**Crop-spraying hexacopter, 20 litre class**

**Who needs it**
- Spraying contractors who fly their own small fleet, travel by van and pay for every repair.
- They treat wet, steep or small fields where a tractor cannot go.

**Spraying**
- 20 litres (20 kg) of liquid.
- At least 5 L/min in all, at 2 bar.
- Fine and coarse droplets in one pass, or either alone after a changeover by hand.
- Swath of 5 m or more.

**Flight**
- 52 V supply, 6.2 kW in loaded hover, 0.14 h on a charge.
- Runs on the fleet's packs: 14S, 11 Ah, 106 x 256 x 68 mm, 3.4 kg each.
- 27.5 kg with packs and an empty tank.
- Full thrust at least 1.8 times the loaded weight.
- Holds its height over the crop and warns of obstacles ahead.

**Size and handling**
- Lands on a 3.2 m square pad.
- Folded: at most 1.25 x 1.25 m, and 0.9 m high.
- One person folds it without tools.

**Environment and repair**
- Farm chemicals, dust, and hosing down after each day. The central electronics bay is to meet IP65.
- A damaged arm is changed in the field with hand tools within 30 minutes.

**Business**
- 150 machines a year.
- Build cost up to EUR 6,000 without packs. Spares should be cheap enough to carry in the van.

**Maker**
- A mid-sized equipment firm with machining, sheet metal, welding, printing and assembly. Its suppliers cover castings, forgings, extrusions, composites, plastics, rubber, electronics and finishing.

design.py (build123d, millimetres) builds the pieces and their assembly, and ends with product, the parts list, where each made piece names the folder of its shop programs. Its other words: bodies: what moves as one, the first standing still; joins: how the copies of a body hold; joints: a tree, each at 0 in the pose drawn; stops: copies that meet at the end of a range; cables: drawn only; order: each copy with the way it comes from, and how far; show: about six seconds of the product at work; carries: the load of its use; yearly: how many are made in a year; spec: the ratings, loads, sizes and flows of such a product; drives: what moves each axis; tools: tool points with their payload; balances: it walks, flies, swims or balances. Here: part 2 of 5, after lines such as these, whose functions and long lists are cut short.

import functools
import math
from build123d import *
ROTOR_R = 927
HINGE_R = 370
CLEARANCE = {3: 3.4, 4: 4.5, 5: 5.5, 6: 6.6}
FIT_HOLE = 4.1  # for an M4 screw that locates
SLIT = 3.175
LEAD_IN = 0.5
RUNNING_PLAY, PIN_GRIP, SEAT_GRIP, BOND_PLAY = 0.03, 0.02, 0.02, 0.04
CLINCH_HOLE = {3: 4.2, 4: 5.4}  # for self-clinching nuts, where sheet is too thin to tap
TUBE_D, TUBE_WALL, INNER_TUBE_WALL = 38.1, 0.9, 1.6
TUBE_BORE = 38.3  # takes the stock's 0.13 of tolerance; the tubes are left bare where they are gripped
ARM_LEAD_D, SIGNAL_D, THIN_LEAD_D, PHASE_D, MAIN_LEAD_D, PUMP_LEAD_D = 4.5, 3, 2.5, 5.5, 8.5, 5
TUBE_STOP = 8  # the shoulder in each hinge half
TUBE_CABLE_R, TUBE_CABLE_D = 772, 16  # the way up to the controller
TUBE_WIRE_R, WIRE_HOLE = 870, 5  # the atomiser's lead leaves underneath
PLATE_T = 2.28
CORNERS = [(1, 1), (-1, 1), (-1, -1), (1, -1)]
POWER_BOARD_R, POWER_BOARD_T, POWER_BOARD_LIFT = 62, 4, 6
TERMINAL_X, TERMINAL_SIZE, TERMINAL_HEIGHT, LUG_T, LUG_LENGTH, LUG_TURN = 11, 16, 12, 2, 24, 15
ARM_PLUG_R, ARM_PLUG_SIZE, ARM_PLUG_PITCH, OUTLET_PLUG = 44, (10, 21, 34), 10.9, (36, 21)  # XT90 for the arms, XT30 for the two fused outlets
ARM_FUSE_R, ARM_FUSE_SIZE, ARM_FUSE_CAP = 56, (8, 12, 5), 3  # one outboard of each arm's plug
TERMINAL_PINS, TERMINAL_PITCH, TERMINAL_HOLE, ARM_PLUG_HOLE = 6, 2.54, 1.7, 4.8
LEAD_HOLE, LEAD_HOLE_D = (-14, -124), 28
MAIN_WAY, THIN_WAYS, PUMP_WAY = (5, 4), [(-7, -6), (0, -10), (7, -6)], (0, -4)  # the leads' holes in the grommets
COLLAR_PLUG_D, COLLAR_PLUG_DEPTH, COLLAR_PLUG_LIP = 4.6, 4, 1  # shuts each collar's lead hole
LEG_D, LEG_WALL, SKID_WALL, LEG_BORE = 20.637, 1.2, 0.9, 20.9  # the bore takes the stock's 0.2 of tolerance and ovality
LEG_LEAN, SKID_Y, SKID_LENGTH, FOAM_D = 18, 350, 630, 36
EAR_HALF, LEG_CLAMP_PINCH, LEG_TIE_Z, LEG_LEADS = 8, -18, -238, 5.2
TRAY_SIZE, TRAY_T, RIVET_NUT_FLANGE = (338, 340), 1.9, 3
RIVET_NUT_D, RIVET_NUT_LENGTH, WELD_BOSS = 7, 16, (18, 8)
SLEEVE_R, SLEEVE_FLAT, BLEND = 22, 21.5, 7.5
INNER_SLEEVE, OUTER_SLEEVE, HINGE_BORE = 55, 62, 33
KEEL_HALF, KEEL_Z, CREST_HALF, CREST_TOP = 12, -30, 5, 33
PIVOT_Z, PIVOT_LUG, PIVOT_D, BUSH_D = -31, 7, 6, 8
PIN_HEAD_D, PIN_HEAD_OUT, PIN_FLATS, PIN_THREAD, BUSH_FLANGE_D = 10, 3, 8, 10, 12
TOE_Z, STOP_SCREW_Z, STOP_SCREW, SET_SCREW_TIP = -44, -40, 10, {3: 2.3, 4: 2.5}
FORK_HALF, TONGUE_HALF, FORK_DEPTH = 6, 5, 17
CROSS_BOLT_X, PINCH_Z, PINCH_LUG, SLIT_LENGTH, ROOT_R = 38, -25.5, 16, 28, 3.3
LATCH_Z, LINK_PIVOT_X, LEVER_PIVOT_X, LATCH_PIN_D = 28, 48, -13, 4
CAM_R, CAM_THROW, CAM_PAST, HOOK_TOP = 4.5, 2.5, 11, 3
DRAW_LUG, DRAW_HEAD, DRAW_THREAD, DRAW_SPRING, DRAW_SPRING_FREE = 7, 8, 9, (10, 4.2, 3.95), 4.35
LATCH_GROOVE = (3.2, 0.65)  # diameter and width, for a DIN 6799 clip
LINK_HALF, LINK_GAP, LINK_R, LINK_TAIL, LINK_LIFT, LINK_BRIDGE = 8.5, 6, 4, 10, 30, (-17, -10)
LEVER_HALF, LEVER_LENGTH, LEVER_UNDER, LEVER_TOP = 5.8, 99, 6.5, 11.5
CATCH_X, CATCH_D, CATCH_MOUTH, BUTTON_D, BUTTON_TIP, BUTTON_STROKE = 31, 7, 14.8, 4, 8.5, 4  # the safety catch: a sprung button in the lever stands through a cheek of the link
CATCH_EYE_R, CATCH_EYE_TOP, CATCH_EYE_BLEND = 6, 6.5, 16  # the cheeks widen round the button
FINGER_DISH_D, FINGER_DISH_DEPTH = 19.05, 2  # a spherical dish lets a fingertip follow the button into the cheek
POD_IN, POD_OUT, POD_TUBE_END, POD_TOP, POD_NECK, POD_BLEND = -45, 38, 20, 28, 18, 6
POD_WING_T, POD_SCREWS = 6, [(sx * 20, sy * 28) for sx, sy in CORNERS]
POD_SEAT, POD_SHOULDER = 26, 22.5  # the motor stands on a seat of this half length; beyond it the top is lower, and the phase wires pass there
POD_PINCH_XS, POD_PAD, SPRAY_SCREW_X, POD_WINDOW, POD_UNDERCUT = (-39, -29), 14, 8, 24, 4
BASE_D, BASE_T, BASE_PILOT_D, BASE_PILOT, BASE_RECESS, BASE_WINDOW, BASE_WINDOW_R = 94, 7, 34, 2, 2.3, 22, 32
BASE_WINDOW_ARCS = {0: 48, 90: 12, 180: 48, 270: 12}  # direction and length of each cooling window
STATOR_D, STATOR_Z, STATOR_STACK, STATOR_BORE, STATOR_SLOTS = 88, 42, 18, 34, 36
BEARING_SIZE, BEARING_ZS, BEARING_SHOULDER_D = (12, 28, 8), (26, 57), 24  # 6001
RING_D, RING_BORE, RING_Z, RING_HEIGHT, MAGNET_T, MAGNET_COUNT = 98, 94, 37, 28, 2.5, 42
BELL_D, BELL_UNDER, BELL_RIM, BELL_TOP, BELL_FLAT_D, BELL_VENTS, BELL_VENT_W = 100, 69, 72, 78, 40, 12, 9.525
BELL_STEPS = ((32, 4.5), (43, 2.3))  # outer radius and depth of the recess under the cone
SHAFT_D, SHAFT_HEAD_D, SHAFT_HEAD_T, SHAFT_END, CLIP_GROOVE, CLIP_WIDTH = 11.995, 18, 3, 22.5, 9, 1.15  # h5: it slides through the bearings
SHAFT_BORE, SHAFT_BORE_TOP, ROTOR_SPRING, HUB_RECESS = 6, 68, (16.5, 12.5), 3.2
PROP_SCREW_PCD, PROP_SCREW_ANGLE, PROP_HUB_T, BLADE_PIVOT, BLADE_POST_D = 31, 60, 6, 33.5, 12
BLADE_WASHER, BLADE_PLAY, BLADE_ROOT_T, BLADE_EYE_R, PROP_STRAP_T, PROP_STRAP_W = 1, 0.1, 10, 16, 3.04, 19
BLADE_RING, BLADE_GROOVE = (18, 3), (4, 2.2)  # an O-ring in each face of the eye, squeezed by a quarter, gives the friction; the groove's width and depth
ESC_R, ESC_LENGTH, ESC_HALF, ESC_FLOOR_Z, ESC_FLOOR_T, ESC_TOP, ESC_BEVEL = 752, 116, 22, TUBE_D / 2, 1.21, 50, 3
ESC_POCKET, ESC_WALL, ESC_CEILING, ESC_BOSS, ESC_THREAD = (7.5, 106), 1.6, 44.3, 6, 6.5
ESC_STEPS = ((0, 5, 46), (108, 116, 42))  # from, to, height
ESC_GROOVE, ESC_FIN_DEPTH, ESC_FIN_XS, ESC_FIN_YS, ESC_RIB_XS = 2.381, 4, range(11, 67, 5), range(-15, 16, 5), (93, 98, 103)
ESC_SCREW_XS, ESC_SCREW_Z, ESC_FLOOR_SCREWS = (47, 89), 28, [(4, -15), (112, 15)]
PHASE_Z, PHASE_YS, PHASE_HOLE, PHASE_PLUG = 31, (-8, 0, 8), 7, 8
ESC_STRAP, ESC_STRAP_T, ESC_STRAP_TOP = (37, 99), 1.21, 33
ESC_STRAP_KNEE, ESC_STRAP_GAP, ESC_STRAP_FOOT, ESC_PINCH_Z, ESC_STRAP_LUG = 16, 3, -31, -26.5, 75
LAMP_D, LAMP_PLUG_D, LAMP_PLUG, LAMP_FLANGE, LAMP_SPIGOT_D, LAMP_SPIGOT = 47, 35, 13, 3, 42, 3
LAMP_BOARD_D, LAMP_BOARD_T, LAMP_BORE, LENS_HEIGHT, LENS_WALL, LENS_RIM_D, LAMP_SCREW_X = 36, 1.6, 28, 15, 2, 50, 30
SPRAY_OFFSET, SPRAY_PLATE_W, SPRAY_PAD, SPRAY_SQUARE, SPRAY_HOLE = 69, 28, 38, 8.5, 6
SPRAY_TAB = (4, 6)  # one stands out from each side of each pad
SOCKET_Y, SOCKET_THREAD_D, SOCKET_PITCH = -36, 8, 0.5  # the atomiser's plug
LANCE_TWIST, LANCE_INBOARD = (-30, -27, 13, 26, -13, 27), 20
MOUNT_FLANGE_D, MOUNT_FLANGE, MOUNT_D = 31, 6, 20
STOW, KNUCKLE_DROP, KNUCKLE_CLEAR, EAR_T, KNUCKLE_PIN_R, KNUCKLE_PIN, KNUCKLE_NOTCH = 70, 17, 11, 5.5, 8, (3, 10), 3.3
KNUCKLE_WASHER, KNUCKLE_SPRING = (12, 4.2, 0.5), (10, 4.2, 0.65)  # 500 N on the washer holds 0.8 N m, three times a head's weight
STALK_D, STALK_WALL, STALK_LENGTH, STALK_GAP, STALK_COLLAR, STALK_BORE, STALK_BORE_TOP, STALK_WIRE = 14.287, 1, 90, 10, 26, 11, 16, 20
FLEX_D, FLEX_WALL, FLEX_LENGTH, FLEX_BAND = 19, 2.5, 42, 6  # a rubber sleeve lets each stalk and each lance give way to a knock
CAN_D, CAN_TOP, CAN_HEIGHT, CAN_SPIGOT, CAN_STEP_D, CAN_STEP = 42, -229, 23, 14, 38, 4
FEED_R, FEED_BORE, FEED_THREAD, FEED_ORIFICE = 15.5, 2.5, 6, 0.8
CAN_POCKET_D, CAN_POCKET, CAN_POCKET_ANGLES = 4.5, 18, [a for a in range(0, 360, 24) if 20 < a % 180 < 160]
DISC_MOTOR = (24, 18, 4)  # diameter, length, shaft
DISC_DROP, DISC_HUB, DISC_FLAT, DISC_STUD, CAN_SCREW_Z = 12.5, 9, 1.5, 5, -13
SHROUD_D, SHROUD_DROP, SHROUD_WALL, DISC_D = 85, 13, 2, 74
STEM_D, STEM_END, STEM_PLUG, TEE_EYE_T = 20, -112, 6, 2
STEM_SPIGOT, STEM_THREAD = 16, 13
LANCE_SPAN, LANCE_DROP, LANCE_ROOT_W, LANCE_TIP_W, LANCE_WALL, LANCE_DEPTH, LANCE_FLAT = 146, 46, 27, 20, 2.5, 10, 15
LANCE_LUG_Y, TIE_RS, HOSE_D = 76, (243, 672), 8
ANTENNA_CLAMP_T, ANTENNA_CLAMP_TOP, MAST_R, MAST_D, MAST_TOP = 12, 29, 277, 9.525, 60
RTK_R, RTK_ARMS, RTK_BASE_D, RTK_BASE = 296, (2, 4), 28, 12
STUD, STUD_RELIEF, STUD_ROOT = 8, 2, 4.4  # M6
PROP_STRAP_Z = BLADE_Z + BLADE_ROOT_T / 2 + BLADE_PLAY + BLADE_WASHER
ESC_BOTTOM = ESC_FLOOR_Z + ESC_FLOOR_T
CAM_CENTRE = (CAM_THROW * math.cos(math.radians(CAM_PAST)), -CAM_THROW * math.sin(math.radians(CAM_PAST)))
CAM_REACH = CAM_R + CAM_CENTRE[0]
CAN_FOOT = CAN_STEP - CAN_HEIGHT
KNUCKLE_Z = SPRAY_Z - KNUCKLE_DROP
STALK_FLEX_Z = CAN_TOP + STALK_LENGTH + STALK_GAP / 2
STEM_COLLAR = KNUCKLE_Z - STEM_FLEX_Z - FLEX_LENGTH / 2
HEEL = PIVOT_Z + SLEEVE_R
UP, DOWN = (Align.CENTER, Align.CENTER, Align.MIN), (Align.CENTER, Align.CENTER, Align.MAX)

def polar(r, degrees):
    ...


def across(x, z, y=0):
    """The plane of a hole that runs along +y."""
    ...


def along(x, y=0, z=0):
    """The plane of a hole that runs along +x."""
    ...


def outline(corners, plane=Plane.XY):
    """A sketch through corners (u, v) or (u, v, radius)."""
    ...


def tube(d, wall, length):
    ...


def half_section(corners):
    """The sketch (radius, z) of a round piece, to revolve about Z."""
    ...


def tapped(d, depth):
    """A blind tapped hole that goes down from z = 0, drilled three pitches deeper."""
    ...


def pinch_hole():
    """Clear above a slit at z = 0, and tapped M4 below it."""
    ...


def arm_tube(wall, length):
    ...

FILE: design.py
def make_outer_tube():
    start = HINGE_R + TUBE_STOP
    with BuildPart() as arm:
        add(arm_tube(TUBE_WALL, ROTOR_R + POD_TUBE_END - start))
        with Locations(across(CROSS_BOLT_X - TUBE_STOP, 0)):
            Hole(FIT_HOLE / 2)
        with Locations((ROTOR_R - start, 0, 0)), GridLocations(2 * SPRAY_SCREW_X, 1, 2, 1):  # the spray plate's screws enter here and hold the rotor's axis upright
            Cylinder(FIT_HOLE / 2, TUBE_D, align=DOWN, mode=Mode.SUBTRACT)
        with Locations((TUBE_CABLE_R - start, 0, 0)):
            Cylinder(TUBE_CABLE_D / 2, TUBE_D, align=UP, mode=Mode.SUBTRACT)
        with Locations((TUBE_WIRE_R - start, 0, 0)):
            Cylinder(WIRE_HOLE / 2, TUBE_D, align=DOWN, mode=Mode.SUBTRACT)
    return arm.part


def sleeve_section(upper, blend, keel_half=KEEL_HALF, keel_z=KEEL_Z):
    """A sleeve seen along its tube, before it is bored: a disc with two flats, a keel beneath, and the outline upper on top."""
    with BuildSketch() as end:
        Circle(SLEEVE_R)
        Rectangle(2 * keel_half, -keel_z, align=(Align.CENTER, Align.MAX))
        add(outline(upper))
        fillet([v for v in end.vertices() if abs(math.hypot(v.X, v.Y) - SLEEVE_R) < 0.01 and abs(v.Y) > 1], blend)
        with Locations((SLEEVE_FLAT + 1, 0), (-SLEEVE_FLAT - 1, 0)):
            Rectangle(2, SLEEVE_R, mode=Mode.SUBTRACT)
    return end.sketch


def hinge_section():
    return sleeve_section([(-CREST_HALF, 0), (CREST_HALF, 0), (CREST_HALF, CREST_TOP), (-CREST_HALF, CREST_TOP)], BLEND, keel_z=TOE_Z)


def tube_socket(way, mouth, stop, through_d, end):
    """The room for a tube that enters at x = mouth and stops at x = stop, and the bore that runs on to end; way is the side of the mouth."""
    r = TUBE_BORE / 2
    return revolve(outline([(end, 0), (end, through_d / 2 + LEAD_IN), (end + way * LEAD_IN, through_d / 2), (stop, through_d / 2), (stop, r), (mouth - way * LEAD_IN, r),
                            (mouth, r + LEAD_IN), (mouth, 0)]), Axis.X, mode=Mode.PRIVATE)


def keel_slit(mouth):
    """The slit under a sleeve, from its mouth."""
    with BuildSketch() as slit:
        with Locations((mouth, 0)):
            SlotOverall(2 * SLIT_LENGTH, SLIT)
    return extrude(slit.sketch, KEEL_Z - 1, mode=Mode.PRIVATE)


def make_inner_hinge():
    """The fork, with the hook that the latch's cam goes behind."""
    r, end, lug_top, lug_foot, hook = SLEEVE_R, -INNER_SLEEVE, PIVOT_Z + PIVOT_LUG, PIVOT_Z - PIVOT_LUG, LEVER_PIVOT_X + CAM_REACH
    with BuildSketch() as side:
        add(outline([(end, r), (end, KEEL_Z, 2), (end + PINCH_LUG, KEEL_Z, 2), (end + PINCH_LUG, -r, ROOT_R), (-FORK_DEPTH - 3, -r, ROOT_R), (-FORK_DEPTH - 3, KEEL_Z, 3),
                     (-PIVOT_LUG, lug_foot, 5), (PIVOT_LUG, lug_foot, PIVOT_LUG), (PIVOT_LUG, lug_top, 3.5), (0, lug_top), (0, LATCH_Z + HOOK_TOP, 1),
                     (hook - 2, LATCH_Z + HOOK_TOP), (hook - 2, LATCH_Z), (hook, LATCH_Z), (hook, r, ROOT_R)]))
        with Locations((LEVER_PIVOT_X, LATCH_Z)):
            Circle(CAM_REACH, mode=Mode.SUBTRACT)
    with BuildPart() as half:
        extrude(along(0) * hinge_section(), 2 * INNER_SLEEVE, both=True)
        extrude(Plane.XZ * side.sketch, r, both=True, mode=Mode.INTERSECT)
        add(tube_socket(-1, end, -TUBE_STOP, HINGE_BORE, 0), mode=Mode.SUBTRACT)
        with BuildSketch(Plane.XY.offset(-r)):
            RectangleRounded(2 * FORK_DEPTH, 2 * FORK_HALF, ROOT_R)
        extrude(amount=-r, mode=Mode.SUBTRACT)
        add(keel_slit(end), mode=Mode.SUBTRACT)
        with Locations(across(0, PIVOT_Z)):
            Hole(PIVOT_D / 2)
            Cylinder(PIN_HEAD_D / 2, r, align=UP, mode=Mode.SUBTRACT)
        with Locations(across(-CROSS_BOLT_X, 0)):
            Hole(FIT_HOLE / 2)
        with Locations(across(end + PINCH_LUG / 2, PINCH_Z)):
            add(pinch_hole(), mode=Mode.SUBTRACT)
    return half.part


def make_outer_hinge():
    """The tongue, whose toe carries the screw that stops the fold on the fork's floor, and the lug for the latch's draw bolt."""
    r, end, lug_top = SLEEVE_R, OUTER_SLEEVE, PIVOT_Z + PIVOT_LUG
    with BuildPart() as half:
        extrude(along(0) * hinge_section(), 2 * OUTER_SLEEVE, both=True)
        extrude(outline([(0, r), (0, lug_top), (-3.5, lug_top), (HEEL, PIVOT_Z), (HEEL, TOE_Z, 1), (HEEL + STOP_SCREW, TOE_Z, 4), (FORK_DEPTH, KEEL_Z, 3), (FORK_DEPTH, -r, ROOT_R),
                         (end - PINCH_LUG, -r, ROOT_R), (end - PINCH_LUG, KEEL_Z, 2), (end, KEEL_Z, 2), (end, CREST_TOP), (end - DRAW_LUG, CREST_TOP, 1), (end - DRAW_LUG, r, ROOT_R)],
                        Plane.XZ), r, both=True, mode=Mode.INTERSECT)
        add(tube_socket(1, end, TUBE_STOP, HINGE_BORE, 0), mode=Mode.SUBTRACT)
        with Locations((0, TONGUE_HALF + r / 2, -r), (0, -TONGUE_HALF - r / 2, -r)):
            Box(3 * FORK_DEPTH, r, 2 * r, align=DOWN, mode=Mode.SUBTRACT)
        add(keel_slit(end), mode=Mode.SUBTRACT)
        with Locations(across(0, PIVOT_Z)):
            Hole(BUSH_D / 2)
        with Locations(along(0, 0, STOP_SCREW_Z)):
            Hole(2)
        with Locations(along(0, 0, LATCH_Z), across(CROSS_BOLT_X, 0)):
            Hole(FIT_HOLE / 2)
        with Locations(across(end - PINCH_LUG / 2, PINCH_Z)):
            add(pinch_hole(), mode=Mode.SUBTRACT)
    return half.part


def stop_screw_tip(fold):
    """Where the stop screw's tip stands, along x, to end the fold at this angle."""
    edge = PIVOT_Z - STOP_SCREW_Z - SET_SCREW_TIP[4] / 2
    return (HEEL - edge * math.cos(math.radians(fold))) / math.sin(math.radians(fold))


def make_hinge_bush():
    """One is pressed into each side of the tongue, whose middle is its origin; its flange is the fold's brake face."""
    bore, r, face = (PIVOT_D + RUNNING_PLAY) / 2, BUSH_D / 2 + 0.015, FORK_HALF - RUNNING_PLAY
    with BuildPart() as bush:
        revolve(half_section([(bore, LEAD_IN), (r - 0.3, LEAD_IN), (r, LEAD_IN + 0.6), (r, TONGUE_HALF), (BUSH_FLANGE_D / 2, TONGUE_HALF), (BUSH_FLANGE_D / 2, face), (bore, face)]), Axis.Z)
    return bush.part


def make_hinge_pin():
    """Its origin is the fork's middle. Its head slides in one cheek, so the nut's springs press the bushes against the other."""
    r, head, face, top, root = (PIVOT_D - RUNNING_PLAY) / 2, (PIN_HEAD_D - RUNNING_PLAY) / 2, FORK_HALF - RUNNING_PLAY, KEEL_HALF + PIN_HEAD_OUT, 1 - KEEL_HALF
    with BuildPart() as pin:
        revolve(half_section([(0, root - PIN_THREAD), (2, root - PIN_THREAD), (2.5, root - PIN_THREAD + LEAD_IN), (2.5, root), (r, root + LEAD_IN), (r, face), (head, face), (head, top), (0, top)]), Axis.Z)
        with Locations((0, 0, KEEL_HALF)), GridLocations(PIN_FLATS + 2, 1, 2, 1):
            Box(2, PIN_HEAD_D, PIN_HEAD_OUT, align=UP, mode=Mode.SUBTRACT)
    return pin.part


def draw_bolt_end():
    return OUTER_SLEEVE - LINK_PIVOT_X + DRAW_SPRING[2] + 7


def make_draw_bolt():
    """Its origin is the link's pin, and its z points outward."""
    head, end = DRAW_HEAD / 2, draw_bolt_end()
    with BuildPart() as bolt:
        revolve(half_section([(0, -head), (LEVER_HALF, -head), (LEVER_HALF, head - LEAD_IN), (LEVER_HALF - LEAD_IN, head), (2, head), (2, end - LEAD_IN), (2 - LEAD_IN, end), (0, end)]), Axis.Z)
        with Locations(along(0)):
            Hole((LATCH_PIN_D + RUNNING_PLAY) / 2)
    return bolt.part


def make_latch_link():
    """Two cheeks and a bridge. Its origin is its pin in the draw bolt; the tails meet the sleeve when it is lifted."""
    reach, (near, far) = LINK_PIVOT_X - LEVER_PIVOT_X, LINK_BRIDGE
    catch = CATCH_X - reach
    with BuildPart() as link:
        with BuildSketch(Plane.XZ) as side:
            add(outline([(-reach, LINK_R), (-reach, -LINK_R), (0, -LINK_R), (LINK_TAIL, 0), (LINK_TAIL, LINK_R)]))
            with Locations((-reach, 0)):
                Circle(LINK_R)
            with Locations((catch, CATCH_EYE_TOP - CATCH_EYE_R)):
                Circle(CATCH_EYE_R)
            fillet(side.vertices().filter_by_position(Axis.X, catch - CATCH_EYE_R, catch + CATCH_EYE_R), CATCH_EYE_BLEND)
        extrude(amount=LINK_HALF, both=True)
        for floor, mouth in ((near, -2 * reach), (far, reach)):
            extrude(outline([(mouth, -LINK_GAP), (floor, -LINK_GAP, 2.5), (floor, LINK_GAP, 2.5), (mouth, LINK_GAP)]), 2 * LINK_R, both=True, mode=Mode.SUBTRACT)
        with Locations((catch, 0, CATCH_EYE_TOP)):  # the lead-in for the button
            Cone(CATCH_MOUTH / 2 + LEAD_IN - 2, CATCH_MOUTH / 2 + LEAD_IN, 2, align=DOWN, mode=Mode.SUBTRACT)
        with Locations(across(catch, 0, LINK_HALF)):
            Hole(FIT_HOLE / 2, LINK_HALF)
            with Locations((0, 0, FINGER_DISH_D / 2 - FINGER_DISH_DEPTH)):
                Sphere(FINGER_DISH_D / 2, mode=Mode.SUBTRACT)
        with Locations(across(0, 0), across(-reach, 0)):
            Hole((LATCH_PIN_D + RUNNING_PLAY) / 2)
    return link.part


def make_latch_lever():
    """Its origin is its pin. Shut, the cam stands past centre, the foot lies on the link's bridge and the tail covers the draw bolt; open, the nose stands on the sleeve."""
    nose, throat, rest = SLEEVE_R - LATCH_Z, 1.7, LINK_PIVOT_X - LEVER_PIVOT_X + LINK_BRIDGE[1]
    cam = Vector(*CAM_CENTRE)
    rise = math.degrees(math.asin((LEVER_UNDER - throat - cam.Y) / (CAM_R + throat)))
    cam_top, cam_foot = cam + Vector(*polar(CAM_R, rise)), cam - Vector(0, CAM_R)
    throat_top = cam + Vector(*polar(CAM_R + throat, rise)) + Vector(0, throat)
    under = [(CATCH_X - 7, LEVER_UNDER, 2), (CATCH_X - 5.5, -5.3, 4), (CATCH_X + 5.5, -5.3, 4), (CATCH_X + 7, LINK_R, 2), (rest, LINK_R, 0), (rest + 4, LEVER_UNDER, 6), (LEVER_LENGTH - 12, LEVER_UNDER, 6)]
    with BuildPart() as lever:
        with BuildSketch(Plane.XZ) as side:
            with BuildLine():
                ThreePointArc(cam_foot, cam + Vector(CAM_R, 0), cam_top)
                RadiusArc(cam_top, throat_top, throat)
                Polyline(throat_top, *[c[:2] for c in under], (LEVER_LENGTH - 2, -1.5), (LEVER_LENGTH, 0.5), (LEVER_LENGTH - 12, 9.3), (20, LEVER_TOP), (nose, LEVER_TOP), (nose, 0), (-2, -3.8), cam_foot)
            make_face()
            for x, z, radius in [*(c for c in under if c[2]), (nose, LEVER_TOP, 5), (LEVER_LENGTH - 12, 9.3, 14)]:
                fillet(side.vertices().sort_by_distance((x, z, 0))[0], radius)
            Circle((LATCH_PIN_D + RUNNING_PLAY) / 2, mode=Mode.SUBTRACT)
            with Locations((CATCH_X, 0)):
                Circle((CATCH_D + RUNNING_PLAY) / 2, mode=Mode.SUBTRACT)
        extrude(amount=LEVER_HALF, both=True)
    return lever.part


def make_antenna_clamp():
    top = ANTENNA_CLAMP_TOP
    with BuildPart() as clamp:
        extrude(along(0) * sleeve_section([(-9, 0), (9, 0), (9, top), (-9, top)], ROOT_R, EAR_HALF), ANTENNA_CLAMP_T / 2, both=True)
        with Locations(along(0)):
            Hole(TUBE_BORE / 2)
        add(keel_slit(0), mode=Mode.SUBTRACT)
        Cylinder(3, 2 * top, align=UP, mode=Mode.SUBTRACT)
        with Locations(across(0, PINCH_Z)):
            add(pinch_hole(), mode=Mode.SUBTRACT)
    return clamp.part


def antenna_post(d, height):
    """A post with an M6 stud at each end."""
    root = STUD_ROOT / 2
    stud = [(root, 0), (root, STUD_RELIEF), (3, STUD_RELIEF), (3, STUD - 0.8), (root, STUD), (0, STUD)]
    with BuildPart() as post:
        revolve(half_section([(r, -z) for r, z in stud[::-1]] + [(d / 2, 0), (d / 2, height - 1), (d / 2 - 1, height)] + [(r, height + z) for r, z in stud]), Axis.Z)
    return post.part


def make_mast():
    return antenna_post(MAST_D, MAST_TOP - ANTENNA_CLAMP_TOP)


def make_antenna_base():
    return antenna_post(RTK_BASE_D, RTK_BASE)


# ---------------------------------------------------------------- motor pods
def make_pod_mount():
    """Pinched on the tube's end; carries the motor on four ears, the lamp in its mouth and the spray plate beneath."""
    r, under, (ear_x, ear_y) = SLEEVE_R, POD_TOP - POD_WING_T, POD_SCREWS[0]
    wing, lug = ear_y + 6, POD_PINCH_XS[1] + 6
    with BuildSketch() as end:
        add(sleeve_section([(-12, 0), (12, 0), (12, under), (-12, under)], POD_BLEND))
        neck = math.sqrt((r + POD_BLEND) ** 2 - (under - POD_BLEND) ** 2)
        add(outline([(-neck, under - POD_BLEND), (0, 0), (neck, under - POD_BLEND), (neck, under), (wing, under), (wing, POD_TOP), (-wing, POD_TOP), (-wing, under), (-neck, under)]))
        with GridLocations(2 * neck, 1, 2, 1), Locations((0, under - POD_BLEND)):
            Circle(POD_BLEND, mode=Mode.SUBTRACT)
    ear = [(ear_x + 6, POD_NECK, 5), (ear_x + 6, wing, 5), (ear_x - 6, wing, 4), (ear_x - 12, 23, 5)]
    beside = [(2 * POD_OUT, 2 * wing), (2 * POD_OUT, POD_NECK), *ear, *[(-x, y, radius) for x, y, radius in ear[::-1]], (2 * POD_IN, POD_NECK), (2 * POD_IN, 2 * wing)]
    with BuildPart() as pod:
        extrude(along(0) * end.sketch, -2 * POD_IN, both=True)
        extrude(outline([(-POD_SEAT, POD_TOP), (-POD_SEAT, POD_SHOULDER), (POD_IN, POD_SHOULDER), (POD_IN, KEEL_Z, 2), (lug, KEEL_Z, 2), (lug, -r, ROOT_R), (-POD_PAD, -r, ROOT_R), (-POD_PAD, KEEL_Z), (POD_PAD, KEEL_Z),
                         (POD_PAD, -r, ROOT_R), (POD_OUT, -r), (POD_OUT, POD_SHOULDER), (POD_SEAT, POD_SHOULDER), (POD_SEAT, POD_TOP)], Plane.XZ), 2 * wing, both=True, mode=Mode.INTERSECT)
        for side in (1, -1):
            extrude(outline([(x, side * y, *radius) for x, y, *radius in beside], Plane.XY.offset(under - POD_UNDERCUT)), r, dir=(0, 0, 1), mode=Mode.SUBTRACT)
        add(tube_socket(-1, POD_IN, POD_TUBE_END, LAMP_PLUG_D, POD_OUT), mode=Mode.SUBTRACT)
        add(keel_slit(POD_IN), mode=Mode.SUBTRACT)
        with Locations((0, 0, POD_TOP)):
            CounterBoreHole(POD_WINDOW / 2, BASE_PILOT_D / 2, BASE_RECESS, POD_TOP)
            with Locations(*POD_SCREWS):
                Hole(CLEARANCE[4] / 2, POD_WING_T + 1)
        with Locations(*[across(x, PINCH_Z) for x in POD_PINCH_XS]):
            add(pinch_hole(), mode=Mode.SUBTRACT)
        with Locations(across(LAMP_SCREW_X, 0)):
            Hole(CLEARANCE[3] / 2)
        with GridLocations(2 * SPRAY_SCREW_X, 1, 2, 1):
            Cylinder(2, -KEEL_Z, align=DOWN, mode=Mode.SUBTRACT)
    return pod.part


def make_motor_base():
    """Each bearing is pressed in from its own end, with retaining compound, against a shoulder."""
    seat, shoulder, low, deck = (BEARING_SIZE[1] - SEAT_GRIP) / 2, BEARING_SHOULDER_D / 2, POD_TOP - BASE_PILOT, POD_TOP + BASE_T
    pilot, column, (lower, upper), wide = BASE_PILOT_D / 2 - 0.025, (STATOR_BORE - BOND_PLAY) / 2, BEARING_ZS, BEARING_SIZE[2]
    with BuildPart() as base:
        revolve(half_section([(seat, low + LEAD_IN), (seat + LEAD_IN, low), (pilot - LEAD_IN, low), (pilot, low + LEAD_IN), (pilot, POD_TOP), (BASE_D / 2 - 3, POD_TOP),
                              (BASE_D / 2, POD_TOP + 3), (BASE_D / 2, deck), (20, deck), (20, STATOR_Z), (column, STATOR_Z), (column, upper + wide - 1), (column - LEAD_IN, upper + wide),
                              (seat + LEAD_IN, upper + wide), (seat, upper + wide - LEAD_IN), (seat, upper), (shoulder, upper), (shoulder, lower + wide), (seat, lower + wide)]), Axis.Z)
        with BuildSketch():
            for middle, length in BASE_WINDOW_ARCS.items():
                SlotArc(Edge.make_three_point_arc(*[polar(BASE_WINDOW_R, middle + k * length / 2) for k in (-1, 0, 1)]), BASE_WINDOW)
            with Locations((-BASE_WINDOW_R, 0)):  # the way for the phase wires
                Rectangle(BASE_D, BASE_WINDOW, align=(Align.MAX, Align.CENTER))
        extrude(amount=deck, mode=Mode.SUBTRACT)
        with Locations(*POD_SCREWS):
            Hole(2)
    return base.part


def make_motor_shaft():
    """The groove takes a DIN 6799 clip of size 9."""
    r, groove, head = SHAFT_D / 2, BEARING_ZS[0], BELL_TOP + SHAFT_HEAD_T
    with BuildPart() as shaft:
        revolve(half_section([(0, SHAFT_BORE_TOP + 0.3 * SHAFT_BORE), (SHAFT_BORE / 2, SHAFT_BORE_TOP), (SHAFT_BORE / 2, SHAFT_END),
                              (r - LEAD_IN, SHAFT_END), (r, SHAFT_END + LEAD_IN), (r, groove - CLIP_WIDTH), (CLIP_GROOVE / 2, groove - CLIP_WIDTH), (CLIP_GROOVE / 2, groove),
                              (r, groove), (r, BELL_TOP), (SHAFT_HEAD_D / 2 - 0.05, BELL_TOP), (SHAFT_HEAD_D / 2 - 0.05, head), (0, head)]), Axis.Z)
    return shaft.part


def prop_screw_spots():
    """Beside the strap, so that a propeller goes on and comes off whole."""
    return [polar(PROP_SCREW_PCD / 2, a + side * PROP_SCREW_ANGLE) for a in (0, 180) for side in (1, -1)]


def make_motor_bell():
    """A closed cone; its skirt is bonded into the magnet ring and notched for the cooling air."""
    bore, spigot, ring_top, skirt = (BEARING_SIZE[0] - RUNNING_PLAY) / 2, (RING_BORE - BOND_PLAY) / 2, RING_Z + RING_HEIGHT, RING_BORE / 2 - 2
    with BuildPart() as bell:
        revolve(half_section([(bore, BELL_UNDER), (skirt, BELL_UNDER), (skirt, ring_top - 3.5), (spigot - LEAD_IN, ring_top - 3.5), (spigot, ring_top - 3), (spigot, ring_top),
                              (RING_D / 2, ring_top), (RING_D / 2, BELL_UNDER), (BELL_D / 2, BELL_UNDER), (BELL_D / 2, BELL_RIM), (BELL_FLAT_D / 2, BELL_TOP), (bore, BELL_TOP)]), Axis.Z)
        for r, depth in BELL_STEPS:
            with Locations((0, 0, BELL_UNDER)):
                add(tube(2 * r, r - BELL_FLAT_D / 2, depth), mode=Mode.SUBTRACT)
        with Locations((0, 0, BELL_UNDER)), PolarLocations(skirt, BELL_VENTS):
            Box(14, BELL_VENT_W, 10, align=DOWN, mode=Mode.SUBTRACT)
        with Locations(*prop_screw_spots()):
            Hole(2)
    return bell.part

def make_prop_hub():
    """Its origin is on the bell. The strap is screwed down hard on its three posts, so the blades' friction does not hang on the screws' torque."""
    with BuildPart() as hub:
        with BuildSketch() as plan:
            SlotCenterToCenter(2 * BLADE_PIVOT, 24)
            Circle(BELL_FLAT_D / 2)
            fillet(plan.vertices().filter_by(lambda v: abs(v.X) < BELL_FLAT_D / 2 - 1), BLEND)
        extrude(amount=PROP_HUB_T)
        with Locations((0, 0, PROP_HUB_T)), GridLocations(BLADE_PIVOT, 1, 3, 1):
            Cylinder(BLADE_POST_D / 2, PROP_STRAP_Z - BELL_TOP - PROP_HUB_T, align=UP)
        Cylinder(SHAFT_HEAD_D / 2, HUB_RECESS, align=UP, mode=Mode.SUBTRACT)
        with GridLocations(2 * BLADE_PIVOT, 1, 2, 1):
            Hole(3)
        with Locations(*prop_screw_spots()):
            Hole(CLEARANCE[4] / 2)
    return hub.part


def make_prop_strap():
    with BuildPart() as strap:
        with BuildSketch():
            SlotCenterToCenter(2 * BLADE_PIVOT, PROP_STRAP_W)
            with GridLocations(2 * BLADE_PIVOT, 1, 2, 1):
                Circle(3.1, mode=Mode.SUBTRACT)
        extrude(amount=PROP_STRAP_T)
    return strap.part


# ---------------------------------------------------------------- motor controllers and lamps
def controller_outline():
    return outline([(0, -ESC_HALF, 3), (ESC_LENGTH, -ESC_HALF, 3), (ESC_LENGTH, ESC_HALF, 3), (0, ESC_HALF, 3)])


def controller_pocket():
    """The room for the board, between the bosses of the side screws."""
    wall, boss = ESC_HALF - ESC_WALL, ESC_HALF - ESC_BOSS
    side = [(ESC_POCKET[0], wall, 5), *[c for x in ESC_SCREW_XS for c in ((x - 8, wall, 5), (x - 3.5, boss, 2), (x + 3.5, boss, 2), (x + 8, wall, 5))], (ESC_POCKET[1], wall, 5)]
    return outline([(x, -y, r) for x, y, r in side] + side[::-1])


def make_controller_housing():
    """Pin fins, a plain field and cross ribs on top."""
    with BuildPart() as housing:
        extrude(Plane.XY.offset(ESC_BOTTOM) * controller_outline(), ESC_TOP - ESC_BOTTOM, dir=(0, 0, 1))
        extrude(outline([(-ESC_HALF, 0), (ESC_HALF, 0), (ESC_HALF, ESC_TOP - ESC_BEVEL), (ESC_HALF - ESC_BEVEL, ESC_TOP), (ESC_BEVEL - ESC_HALF, ESC_TOP),
                         (-ESC_HALF, ESC_TOP - ESC_BEVEL)], along(0)), ESC_LENGTH, mode=Mode.INTERSECT)
        extrude(Plane.XY.offset(ESC_CEILING) * controller_pocket(), ESC_TOP, dir=(0, 0, -1), mode=Mode.SUBTRACT)
        for start, end, height in ESC_STEPS:
            with Locations(((start + end) / 2, 0, height)):
                Box(end - start, 3 * ESC_HALF, ESC_TOP, align=UP, mode=Mode.SUBTRACT)
        with Locations(*[Pos(x, y, ESC_BOTTOM) * Rot(180, 0, 0) for x, y in ESC_FLOOR_SCREWS]):
            add(tapped(3, ESC_THREAD), mode=Mode.SUBTRACT)
        with Locations(*[across(x, ESC_SCREW_Z) for x in ESC_SCREW_XS]):
            Hole(1.5)
        with Locations(*[along(ESC_LENGTH, y, PHASE_Z) for y in PHASE_YS]):
            Hole(PHASE_HOLE / 2, 15)
        with BuildSketch(Plane.XY.offset(ESC_TOP)):
            with Locations(*[(x, 0) for x in (*ESC_FIN_XS, *ESC_RIB_XS)]):
                Rectangle(ESC_GROOVE, 3 * ESC_HALF)
            with Locations(*[((ESC_FIN_XS[0] + ESC_FIN_XS[-1]) / 2, y) for y in ESC_FIN_YS]):
                Rectangle(ESC_FIN_XS[-1] - ESC_FIN_XS[0], ESC_GROOVE)
        extrude(amount=-ESC_FIN_DEPTH, mode=Mode.SUBTRACT)
    return housing.part


def make_controller_floor():
    with BuildPart() as floor:
        extrude(controller_outline(), ESC_FLOOR_T)
        with Locations(*ESC_FLOOR_SCREWS):
            Hole(CLEARANCE[3] / 2)
        with Locations((TUBE_CABLE_R - ESC_R, 0)):
            Hole(TUBE_CABLE_D / 2)
    return floor.part


def strap_bends():
    """The angles through which a strap bends in at its knee, wraps the tube, and bends out to its lug; the length of the straight from the knee to the tube; and that after the wrap."""
    r, knee = TUBE_D / 2, Vector(ESC_HALF, ESC_STRAP_KNEE)
    lean, lug = math.degrees(math.acos(r / knee.length) - math.atan2(knee.Y, knee.X)), ESC_STRAP_LUG
    land = (r * math.cos(math.radians(lug)) - ESC_STRAP_GAP / 2) / math.sin(math.radians(lug))
    return (lean, lug - lean, lug), math.sqrt(knee.length ** 2 - r ** 2), land


def make_controller_strap():
    """One of a pair. Two screws draw their lugs together, which pulls the housing down on the tube."""
    (lean, wrap, lug), _, land = strap_bends()
    r, t, gap = TUBE_D / 2, ESC_STRAP_T, ESC_STRAP_GAP / 2
    corner = Vector(*polar(r, -lug)) + Vector(*polar(land, -90 - lug))
    with BuildPart() as strap:
        with BuildSketch(along(ESC_STRAP[0])):
            with BuildLine():
                for off, knee_r, lug_r in ((0, 2 * t, 2 * t), (t, 3 * t, t)):
                    knee = (ESC_HALF + off, ESC_STRAP_KNEE - off * math.tan(math.radians(lean / 2)))
                    heel = (gap + off, corner.Y - off * math.tan(math.radians(lug / 2)))
                    FilletPolyline((ESC_HALF + off, ESC_STRAP_TOP), knee, polar(r + off, -lean), radius=knee_r)
                    CenterArc((0, 0), r + off, -lug, wrap)
                    FilletPolyline(polar(r + off, -lug), heel, (gap + off, ESC_STRAP_FOOT), radius=lug_r)
                Line((ESC_HALF, ESC_STRAP_TOP), (ESC_HALF + t, ESC_STRAP_TOP))
                Line((gap, ESC_STRAP_FOOT), (gap + t, ESC_STRAP_FOOT))
            make_face()
        extrude(amount=ESC_STRAP[1] - ESC_STRAP[0], dir=(1, 0, 0))
        with Locations(*[across(x, z) for x in ESC_SCREW_XS for z in (ESC_PINCH_Z, ESC_SCREW_Z)]):
            Hole(CLEARANCE[3] / 2)
    return strap.part


def make_lamp_holder():
    """Its z points outward, from the pod's mouth."""
    plug, top = LAMP_PLUG_D / 2 - 0.05, LAMP_FLANGE + LAMP_SPIGOT
    with BuildPart() as holder:
        revolve(half_section([(LAMP_BORE / 2, -LAMP_PLUG), (plug - LEAD_IN, -LAMP_PLUG), (plug, LEAD_IN - LAMP_PLUG), (plug, 0), (LAMP_D / 2, 0), (LAMP_D / 2, LAMP_FLANGE),
                              (LAMP_SPIGOT_D / 2, LAMP_FLANGE), (LAMP_SPIGOT_D / 2, top - LEAD_IN), (LAMP_SPIGOT_D / 2 - LEAD_IN, top), (LAMP_BORE / 2, top)]), Axis.Z)
        with Locations(along(0, 0, LAMP_SCREW_X - POD_OUT)):
            Hole(1.5)
    return holder.part


def make_lamp_board():
    with BuildPart() as board:
        Cylinder(LAMP_BOARD_D / 2, LAMP_BOARD_T, align=UP)
    return board.part


def make_lamp_lens():
    r, w = LAMP_SPIGOT_D / 2 + 0.1, LENS_WALL
    with BuildPart() as lens:
        revolve(half_section([(r + 0.05, 0), (LENS_RIM_D / 2, 0), (LENS_RIM_D / 2 - 0.03, w), (r + w - 0.2, w, 0.5), (r + w - 1.5, LENS_HEIGHT, 4), (0, LENS_HEIGHT), (0, LENS_HEIGHT - w), (r - 1.4, LENS_HEIGHT - w, 2), (r, LAMP_SPIGOT)]), Axis.Z)
    return lens.part


# ---------------------------------------------------------------- spray heads
def spray_square():
    return [(sx * SPRAY_SQUARE, sy * SPRAY_SQUARE) for sx, sy in CORNERS]


def make_spray_plate():
    """The atomiser hangs at -y and the lance at +y; turned over, it serves the other hand."""
    waist, pad, near, far, back = SPRAY_PLATE_W / 2, SPRAY_PAD / 2, SPRAY_OFFSET - SPRAY_PAD / 2, SPRAY_OFFSET + SPRAY_PAD / 2 - 3, -LANCE_INBOARD
    with BuildPart() as plate:
        extrude(outline([(waist, 6 - near, 5), (waist, 16, 20), (back + pad, near, 20), (back + pad, far, 8), (back - pad, far, 8), (back - pad, near, 8), (-waist, 16, 20),
                         (-waist, 6 - near, 5), (-pad, -near, 5), (-pad, -far, 8), (pad, -far, 8), (pad, -near, 5)]), PLATE_T / 2, both=True)
        with GridLocations(2 * SPRAY_SCREW_X, 1, 2, 1):
            Hole(CLEARANCE[4] / 2)
        with Locations((0, SOCKET_Y)):
            Hole(SOCKET_THREAD_D / 2)
        with Locations((0, -SPRAY_OFFSET), (back, SPRAY_OFFSET)):
            Box(SPRAY_PAD + 2 * SPRAY_TAB[0], SPRAY_TAB[1], PLATE_T)
            Hole(SPRAY_HOLE / 2)
            with Locations(*spray_square()):
                Hole(CLEARANCE[3] / 2)
    return plate.part


def ear(side, way):
    """Half a knuckle about the origin: a flat ear at that side of the washer, with a round end; way is the side along z on which its root lies."""
    r = MOUNT_D / 2
    with BuildPart() as lap:
        with BuildSketch(Plane.XZ.offset(-side * KNUCKLE_WASHER[2] / 2)):
            Circle(r)
            with Locations((0, way * KNUCKLE_CLEAR / 2)):
                Rectangle(MOUNT_D, KNUCKLE_CLEAR)
        extrude(amount=-side * EAR_T)
        Cylinder(r, 4 * MOUNT_D, mode=Mode.INTERSECT)
        with Locations(across(0, 0)):
            Hole(FIT_HOLE / 2)
    return lap.part


def make_stalk_mount():
    """The fixed half of a knuckle, for a stalk or a lance; its origin is the pivot."""
    fixed_ear = ear(1, 1)
    with BuildPart() as mount:
        with Locations((0, 0, KNUCKLE_DROP)):
            Cylinder(MOUNT_FLANGE_D / 2, MOUNT_FLANGE, align=DOWN)
        with Locations(*spray_square()):
            Hole(1.5, 2 * KNUCKLE_DROP)
        add(fixed_ear)
        with Locations(across(0, KNUCKLE_PIN_R)):
            Hole((KNUCKLE_PIN[0] - PIN_GRIP) / 2)
    return mount.part


def knuckle(collar, end):
    """The swinging half, about the pivot: an ear whose notch runs on the stop pin, a collar, and a hollow spigot for the sleeve."""
    r, swinging_ear, short = STALK_D / 2, ear(-1, -1), math.degrees(math.asin((KNUCKLE_NOTCH - KNUCKLE_PIN[0]) / 2 / KNUCKLE_PIN_R))
    ends = (90 + short, 90 + STOW - short)
    with BuildPart() as half:
        revolve(half_section([(0, -KNUCKLE_CLEAR), (MOUNT_D / 2, -KNUCKLE_CLEAR), (MOUNT_D / 2, -collar), (r, -collar), (r, 2 - end), (r - 0.8, -end), (STALK_BORE / 2, -end),
                              (STALK_BORE / 2, -STALK_BORE_TOP), (0, -STALK_BORE_TOP)]), Axis.Z)
        add(swinging_ear)
        with BuildSketch(Plane.XZ):
            add(outline([(0, 0), *[polar(2 * MOUNT_D, a) for a in ends]]))
            Circle(KNUCKLE_PIN_R - KNUCKLE_NOTCH / 2, mode=Mode.SUBTRACT)
            for a in ends:
                SlotCenterPoint(polar(2 * KNUCKLE_PIN_R, a), polar(KNUCKLE_PIN_R, a), KNUCKLE_NOTCH)
        extrude(amount=MOUNT_D, mode=Mode.SUBTRACT)
    return half.part


def make_stalk_knuckle():
    """The atomiser's lead enters at its collar."""
    blank = knuckle(STALK_COLLAR, KNUCKLE_Z - STALK_FLEX_Z - STALK_GAP / 2)
    with BuildPart() as half:
        add(blank)
        with Locations(along(0, 0, -STALK_WIRE)):
            Cylinder(WIRE_HOLE / 2, MOUNT_D, align=UP, mode=Mode.SUBTRACT)
    return half.part


def make_stem_knuckle():
    return knuckle(STEM_COLLAR, STEM_COLLAR + STEM_SPIGOT)


def make_stalk():
    with BuildPart() as stalk:
        add(tube(STALK_D, STALK_WALL, STALK_LENGTH))
    return stalk.part


def make_flex_sleeve():
    with BuildPart() as sleeve:
        add(tube(FLEX_D, FLEX_WALL, FLEX_LENGTH))
    return sleeve.part


def make_atomiser_can():
    """A set screw holds the disc's motor in it; the liquid drops through its wall."""
    spigot, seat, floor = STALK_D / 2 - STALK_WALL - 0.1, (DISC_MOTOR[0] + BOND_PLAY) / 2, DISC_MOTOR[1] - CAN_HEIGHT
    pocket = revolve(half_section([(0, 0), (CAN_POCKET_D / 2, 0), (CAN_POCKET_D / 2, CAN_POCKET), (0, CAN_POCKET + 0.3 * CAN_POCKET_D)]), Axis.Z)
    with BuildPart() as can:
        revolve(half_section([(WIRE_HOLE / 2, CAN_SPIGOT), (WIRE_HOLE / 2, floor), (seat, floor), (seat, LEAD_IN - CAN_HEIGHT), (seat + LEAD_IN, -CAN_HEIGHT), (CAN_STEP_D / 2, -CAN_HEIGHT),
                              (CAN_STEP_D / 2, CAN_FOOT), (CAN_D / 2, CAN_FOOT), (CAN_D / 2, -1), (CAN_D / 2 - 1, 0), (spigot, 0), (spigot, CAN_SPIGOT - LEAD_IN), (spigot - LEAD_IN, CAN_SPIGOT)]), Axis.Z)
        with Locations((-FEED_R, 0, 0)):
            Hole(FEED_BORE / 2)
            add(tapped(5, FEED_THREAD), mode=Mode.SUBTRACT)
        with Locations(*[(*polar(FEED_R, a), -CAN_HEIGHT) for a in CAN_POCKET_ANGLES]):
            add(pocket, mode=Mode.SUBTRACT)
        with Locations(along(0, 0, CAN_SCREW_Z)):
            Cylinder(1.5, CAN_D, align=UP, mode=Mode.SUBTRACT)
    return can.part


def make_atomiser_shroud():
    """Its origin is the can's shoulder."""
    bore, r, w = CAN_STEP_D / 2 + 0.1, SHROUD_D / 2, SHROUD_WALL
    with BuildPart() as shroud:
        revolve(half_section([(bore, 0), (bore + 0.07, -CAN_STEP), (bore + 1.6, -CAN_STEP), (bore + 1.7, -w, 0.6), (bore + 3.7, -w, 0.6), (bore + 4, -5.2), (r - w - 0.6, -10.2, 1), (r - w, -SHROUD_DROP),
                              (r, -SHROUD_DROP), (r - 0.03, 1.6 - SHROUD_DROP), (r - 0.9, -8.6, 2), (bore + 5.9, -3.7, 1), (bore + 5.6, 0, 1)]), Axis.Z)
    return shroud.part


def make_atomiser_disc():
    """Its origin is its underside; the shaft's flat drives it, and the ribs lead the liquid to the rim."""
    bore = DISC_MOTOR[2] / 2 + 0.06
    with BuildPart() as disc:
        revolve(half_section([(bore, 0), (DISC_D / 2, 0), (DISC_D / 2 - 0.02, 1.8), (4.6, 1.8, 1), (4.4, DISC_HUB), (bore + 0.02, DISC_HUB)]), Axis.Z)
        with Locations((DISC_FLAT + 0.06, 0)):
            Box(1, 3, DISC_HUB, align=(Align.MIN, Align.CENTER, Align.MIN))
        with BuildSketch(Plane.XY.offset(1.8)):
            with PolarLocations(DISC_D / 2 - 9, 24):
                Rectangle(16, 1.2)
        extrude(amount=1)
    return disc.part


def make_stem_plug():
    """The lance is screwed to its foot, which is its origin."""
    r, tip = STALK_D / 2, STEM_PLUG + STEM_SPIGOT
    with BuildPart() as plug:
        revolve(half_section([(0, 0), (STEM_D / 2 - LEAD_IN, 0), (STEM_D / 2, LEAD_IN), (STEM_D / 2, STEM_PLUG), (r, STEM_PLUG), (r, tip - 2), (r - 1, tip), (0, tip)]), Axis.Z)
        add(Rot(180, 0, 0) * tapped(6, STEM_THREAD), mode=Mode.SUBTRACT)
    return plug.part


def under_lance(drop):
    """All that lies under the lance's back, lowered by drop."""
    half = [(LANCE_FLAT, -drop, 12), (LANCE_SPAN - LANCE_FLAT, -LANCE_DROP - drop, 8), (2 * LANCE_SPAN, -LANCE_DROP - drop), (2 * LANCE_SPAN, -4 * LANCE_DROP)]
    return extrude(outline(half + [(-y, *rest) for y, *rest in half[::-1]], along(0)), 4 * LANCE_ROOT_W, both=True, mode=Mode.PRIVATE)


def lance_body(inset):
    """The lance's plan, drafted one degree, under its back; with inset, the room under it."""
    rings = []
    for z in (1, -2 * LANCE_DROP):
        less = inset - (-LANCE_DROP / 2 - z) * math.tan(math.radians(1))
        root, tip, end = LANCE_ROOT_W / 2 - less, LANCE_TIP_W / 2 - less, LANCE_SPAN + LANCE_TIP_W / 2 - less
        rings.append(outline([(root, 0, 200), (tip, end, tip - 1), (-tip, end, tip - 1), (-root, 0, 200), (-tip, -end, tip - 1), (tip, -end, tip - 1)], Plane.XY.offset(z)))
    with BuildPart() as body:
        loft(rings, ruled=True)
        add(under_lance(inset), mode=Mode.INTERSECT)
    return body.part


def make_lance():
    """A channel that slopes down both ways from the stem to a nozzle."""
    with BuildPart() as lance:
        add(lance_body(0))
        add(lance_body(LANCE_WALL), mode=Mode.SUBTRACT)
        with BuildSketch(Plane.XY.offset(-LANCE_DROP)):  # two pairs of lugs hold the hoses
            with GridLocations(11, 2 * LANCE_LUG_Y, 2, 2):
                Rectangle(3, 14)
        lugs = extrude(amount=LANCE_DROP / 2 + 7, taper=1, mode=Mode.PRIVATE)
        add(lugs - under_lance(1))
        add(under_lance(LANCE_DEPTH), mode=Mode.SUBTRACT)
        Hole(CLEARANCE[6] / 2)
        with GridLocations(1, 2 * LANCE_SPAN, 1, 2):
            Hole(5.15)
    return lance.part


# ---------------------------------------------------------------- standard parts
def turned_part(corners):
    with BuildPart() as part:
        revolve(half_section(corners), Axis.Z)
    return part.part


def socket_screw(head, d, length, key):
    with BuildPart() as screw:
        revolve(half_section([(0, -length), (d / 2, -length), (d / 2, 0), *head, (0, head[-1][1])]), Axis.Z)
        with BuildSketch(Plane.XY.offset(head[-1][1])):
            RegularPolygon(key / 2, 6, major_radius=False)
        extrude(amount=-0.55 * head[-1][1], mode=Mode.SUBTRACT)
    return screw.part


@functools.cache
def cap_screw(d, length):
    """ISO 4762."""
    head, key = {3: (5.5, 2.5), 4: (7, 3), 5: (8.5, 4), 6: (10, 5)}[d]
    return socket_screw([(head / 2, 0), (head / 2, d)], d, length, key)


@functools.cache
def button_screw(d, length):
    """ISO 7380."""
    head, key = {3: (5.7, 2), 4: (7.6, 2.5), 5: (9.5, 3), 6: (10.5, 4), 8: (14, 5)}[d]
    return socket_screw([(head / 2, 0), (0.45 * head, 0.22 * d), (0.62 * key, 0.55 * d)], d, length, key)


@functools.cache
def lock_nut(d):
    """ISO 10511."""
    flats, height = {3: (5.5, 4), 4: (7, 5), 5: (8, 6.2)}[d]
    with BuildPart() as nut:
        extrude(hexagon(flats), 0.8 * d)
        Cylinder(flats / 2 - 0.2, height, align=UP)
        Hole(d / 2)
    return nut.part


def clinch_nut(d):
    """Its shank is pressed into the sheet."""
    body, height = {3: (6.3, 1.5), 4: (7.9, 2)}[d]
    return turned_part([(d / 2, -0.9), (CLINCH_HOLE[d] / 2, -0.9), (CLINCH_HOLE[d] / 2, 0), (body / 2, 0), (body / 2, height), (d / 2, height)])


def set_screw(d, length):
    """ISO 4026."""
    tip = SET_SCREW_TIP[d] / 2
    with BuildPart() as screw:
        revolve(half_section([(0, -length), (tip, -length), (d / 2, d / 2 - tip - length), (d / 2, 0), (0, 0)]), Axis.Z)
        extrude(hexagon(d / 2), -3, mode=Mode.SUBTRACT)
    return screw.part


def make_latch_pin():
    """Its origin is under its head."""
    r, grip, root, wide = LATCH_PIN_D / 2, 2 * LINK_HALF + 0.1, LATCH_GROOVE[0] / 2, LATCH_GROOVE[1]
    return turned_part([(0, -1), (3, -1), (3, 0), (r, 0), (r, grip), (root, grip), (root, grip + wide), (r, grip + wide), (r, grip + 1.5), (r - LEAD_IN, grip + 2), (0, grip + 2)])


def dowel_pin(d, length):
    return turned_part([(0, 0), (d / 2 - 0.2, 0), (d / 2, 0.4), (d / 2, length - 0.4), (d / 2 - 0.2, length), (0, length)])


def make_blade_ring():
    with BuildPart() as o_ring:
        Torus(sum(BLADE_RING) / 2, BLADE_RING[1] / 2)
    return o_ring.part


def hexagon(across_flats):
    with BuildSketch() as flats:
        RegularPolygon(across_flats / 2, 6, major_radius=False)
    return flats.sketch


def e_clip(groove, outside, thick):
    """DIN 6799; it opens toward +x."""
    with BuildPart() as clip:
        add(tube(outside, (outside - groove) / 2, thick))
        extrude(outline([(0, 0), polar(outside, -30), polar(outside, 30)]), thick, mode=Mode.SUBTRACT)
    return clip.part


def ring(outside, bore, height):
    return turned_part([(bore / 2, 0), (outside / 2, 0), (outside / 2, height), (bore / 2, height)])


def bearing_ring(inner):
    """The balls stand as a ridge of the outer ring, which runs in the inner ring's groove."""
    (bore, outside, wide), r = BEARING_SIZE, 8.6 - 0.05 * inner
    edge, half = (bore if inner else outside) / 2, 1.5 + 0.05 * inner
    return turned_part([(edge, 0), (r, 0), (r, wide / 2 - half), (r - 1, wide / 2 - half), (r - 1, wide / 2 + half), (r, wide / 2 + half), (r, wide), (edge, wide)])


def board_spacer(length):
    """Hexagonal, with an M3 stud below and an M3 thread above."""
    with BuildPart() as spacer:
        extrude(hexagon(5.5), length)
        Cylinder(1.5, 4, align=DOWN)
        with Locations((0, 0, length)):
            Hole(1.5, 5)
    return spacer.part


def make_weld_boss():
    """Spin-welded on the closed wall; its brass insert is blind."""
    d, height = WELD_BOSS
    return turned_part([(0, 0), (d / 2, 0), (d / 2, 2), (d / 2 - 3, height), (2.5, height), (2.5, 1), (0, 1)])


def make_rivet_nut():
    """Closed at its end and sealed under its head, so that the tank stays tight. Drawn without the bulge that setting raises."""
    r = RIVET_NUT_D / 2
    return turned_part([(0, -RIVET_NUT_LENGTH), (r, -RIVET_NUT_LENGTH), (r, 0), (5, 0), (5, RIVET_NUT_FLANGE), (2.5, RIVET_NUT_FLANGE), (2.5, 2 - RIVET_NUT_LENGTH), (0, 2 - RIVET_NUT_LENGTH)])


def grommet(hole, bore, wall, lip):
    """Sits in a wall that rises from z = 0."""
    r = hole / 2
    return turned_part([(bore / 2, -lip), (r + 1, -lip), (r + 1, 0), (r, 0), (r, wall), (r + 1, wall), (r + 1, wall + lip), (bore / 2, wall + lip)])


def lead_grommet(more=()):
    """Closed, with a hole that grips each lead."""
    with BuildPart() as seal:
        add(grommet(LEAD_HOLE_D, 0, PLATE_T, 2))
        for spot, d in [*[((side * MAIN_WAY[0], MAIN_WAY[1]), MAIN_LEAD_D) for side in (1, -1)], *[(way, THIN_LEAD_D) for way in THIN_WAYS], *more]:
            with Locations(spot):
                Hole(d / 2)
    return seal.part


def make_stalk_grommet():
    """A bush with one lip, which grips the lead."""
    r, bore = WIRE_HOLE / 2 + 0.1, THIN_LEAD_D / 2
    return turned_part([(bore, -3.5), (r, -3.5), (r, 0), (r + 1, 0), (r + 1, 1.5), (bore, 1.5)])


def collar_plug(bore):
    """Blind, or bored to grip a lead. Its lip lies outside, so that a water jet seats it."""
    r, lip = COLLAR_PLUG_D / 2, COLLAR_PLUG_LIP
    return turned_part([(bore / 2, -COLLAR_PLUG_DEPTH), (r - LEAD_IN, -COLLAR_PLUG_DEPTH), (r, LEAD_IN - COLLAR_PLUG_DEPTH), (r, 0), (r + lip, 0), (r + lip, lip), (bore / 2, lip)])


def make_skid_plug():
    r = LEG_D / 2 - SKID_WALL + 0.2
    return turned_part([(0, -14), (r, -14), (r, 0), (FOAM_D / 2 - 3, 0), (FOAM_D / 2 - 3, 6, 4), (0, 6)])


def cable_tie(round_d, lead_d):
    """Drawn tight round a tube and what lies beside it, toward -y."""
    with BuildPart() as tie:
        for grow, mode in ((1, Mode.ADD), (0, Mode.SUBTRACT)):
            r, lead_r, apart = round_d / 2 + grow, lead_d / 2 + grow, (round_d + lead_d) / 2
            slope = math.degrees(math.asin((r - lead_r) / apart))
            (x0, y0), (x1, y1) = polar(r, -slope), polar(lead_r, -slope)
            with BuildSketch():
                with BuildLine():
                    ThreePointArc((x0, y0), (0, r), (-x0, y0))
                    Line((-x0, y0), (-x1, y1 - apart))
                    ThreePointArc((-x1, y1 - apart), (0, -apart - lead_r), (x1, y1 - apart))
                    Line((x1, y1 - apart), (x0, y0))
                make_face()
            extrude(amount=3.6, dir=(0, 0, 1), mode=mode)
        with Locations((round_d / 2 + 0.5, 0, 1.8)):
            Box(5, 6, 5.5, align=(Align.MIN, Align.CENTER, Align.CENTER))
    return tie.part


# ---------------------------------------------------------------- bought units
def make_stator():
    """A wound lamination stack on a spoked hub, with a block for its three leads."""
    yoke = STATOR_D / 2 - 12
    with BuildPart() as stator:
        with BuildSketch(Plane.XY.offset(STATOR_Z)):
            Circle(yoke + 1)
            Circle(STATOR_BORE / 2, mode=Mode.SUBTRACT)
            with PolarLocations(yoke - 7, 6, 30):
                Circle(4, mode=Mode.SUBTRACT)
            with PolarLocations(STATOR_D / 2 - 1.6, STATOR_SLOTS):
                Rectangle(3, 6)
        extrude(amount=STATOR_STACK)
        with Locations((0, 0, STATOR_Z + STATOR_STACK / 2)), PolarLocations(yoke + 4.75, STATOR_SLOTS):
            Box(9.5, 4.8, STATOR_STACK + 7)
        with Locations((4 - BASE_WINDOW_R, 0, STATOR_Z)):
            Box(6, 18, STATOR_Z - POD_TOP - 0.2, align=DOWN)
    return stator.part


def make_magnet_ring():
    with BuildPart() as rotor:
        with Locations((0, 0, RING_Z)):
            add(tube(RING_D, (RING_D - RING_BORE) / 2, RING_HEIGHT))
        with Locations((0, 0, STATOR_Z + STATOR_STACK / 2)), PolarLocations(RING_BORE / 2 - MAGNET_T / 2 + 0.1, MAGNET_COUNT):
            Box(MAGNET_T, 5.5, STATOR_STACK + 2)
    return rotor.part


def make_controller():
    """The board, with its transistors against the housing's ceiling; its capacitors and the sockets for the arm's leads hang below."""
    with BuildPart() as board:
        with BuildSketch(Plane.XY.offset(ESC_CEILING - 4)):
            add(controller_pocket())
            offset(amount=-1)
        extrude(amount=1.6, dir=(0, 0, 1))
        with Locations((50, 0, ESC_CEILING)), GridLocations(12, 14, 6, 2):
            Box(10, 11, 2.5, align=DOWN)
        with Locations((68, 0, ESC_CEILING - 9.9)), GridLocations(1, 13, 1, 2):
            Cylinder(6, 26, rotation=(0, 90, 0))
        with Locations((ESC_POCKET[1] - 8, 0, ESC_CEILING - 4)):
            Box(6, 24, 11, align=DOWN)
        with Locations((TUBE_CABLE_R - ESC_R, 0, ESC_CEILING - 4)):
            Box(20, 24, 6, align=DOWN)
            with Locations((-4, 0, -6)), GridLocations(1, 8, 1, 2):  # a bullet socket for each pole
                Cylinder(2.75, 5, align=UP, mode=Mode.SUBTRACT)
            with Locations((5, 0, -6)), GridLocations(1, 7, 1, 3):  # signal, lamp and atomiser
                Box(4, 5, 5, align=UP, mode=Mode.SUBTRACT)
    return board.part


def make_phase_plug():
    """Both halves, along z; the socket's three barrels are potted into the housing's end wall."""
    with BuildPart() as plug:
        with BuildSketch():
            SlotCenterToCenter(PHASE_YS[-1] - PHASE_YS[0], 9)
        extrude(amount=PHASE_PLUG)
        with Locations(*[(y, 0) for y in PHASE_YS]):
            Cylinder(PHASE_HOLE / 2 - 0.05, ESC_LENGTH - ESC_POCKET[1] + 5, align=DOWN)
    return plug.part


def make_atomiser_plug():
    """A panel socket with its plug screwed on below."""
    r = SOCKET_THREAD_D / 2
    return turned_part([(0, 6), (r, 6), (r, 0), (5.5, 0), (5.5, -3), (r, -3), (r, -5), (5, -5), (5, -14), (2.5, -24), (0, -24)])


def make_arm_plug():
    """An XT90 socket that stands on the board, with its plug; two bevelled corners key it."""
    thick, wide, high = ARM_PLUG_SIZE
    with BuildPart() as plug:
        Box(thick, wide, high, align=UP)
        chamfer(plug.edges().filter_by(Axis.Z).group_by(Axis.Y)[0], 3)
        with Locations((0, 0, high)), GridLocations(1, ARM_PLUG_PITCH, 1, 2):
            Cylinder(ARM_LEAD_D / 2, 3, align=DOWN, mode=Mode.SUBTRACT)
        with GridLocations(1, ARM_PLUG_PITCH, 1, 2):
            Cylinder(ARM_PLUG_HOLE / 2 - 0.15, POWER_BOARD_T + 1, align=DOWN)
    return plug.part


def make_arm_fuse():
    """Lies flat on the board, with a soldered cap at each end."""
    thick, wide, high = ARM_FUSE_SIZE
    with BuildPart() as fuse:
        Box(thick - 1, wide, high - 0.5, align=UP)
        with GridLocations(1, wide - ARM_FUSE_CAP, 1, 2):
            Box(thick, ARM_FUSE_CAP, high, align=UP)
    return fuse.part


def make_terminal():
    with BuildPart() as terminal:
        Box(TERMINAL_SIZE, TERMINAL_SIZE, TERMINAL_HEIGHT, align=UP)
        with Locations((0, 0, TERMINAL_HEIGHT)):
            Hole(4, TERMINAL_HEIGHT - 1)
        with GridLocations(TERMINAL_PITCH, TERMINAL_PITCH, TERMINAL_PINS, TERMINAL_PINS):
            Box(1.1, 1.1, POWER_BOARD_T + 0.5, align=DOWN)
    return terminal.part


def make_lug():
    """Its barrel points toward -y."""
    with BuildPart() as lug:
        with BuildSketch():
            Circle(7.5)
            Rectangle(MAIN_LEAD_D, 13, align=(Align.CENTER, Align.MAX))
            Circle(4.2, mode=Mode.SUBTRACT)
        extrude(amount=LUG_T)
        with Locations(across(0, LUG_T / 2, -LUG_LENGTH)):
            Cylinder(MAIN_LEAD_D / 2 - 0.2, LUG_LENGTH - 12, align=UP)
    return lug.part
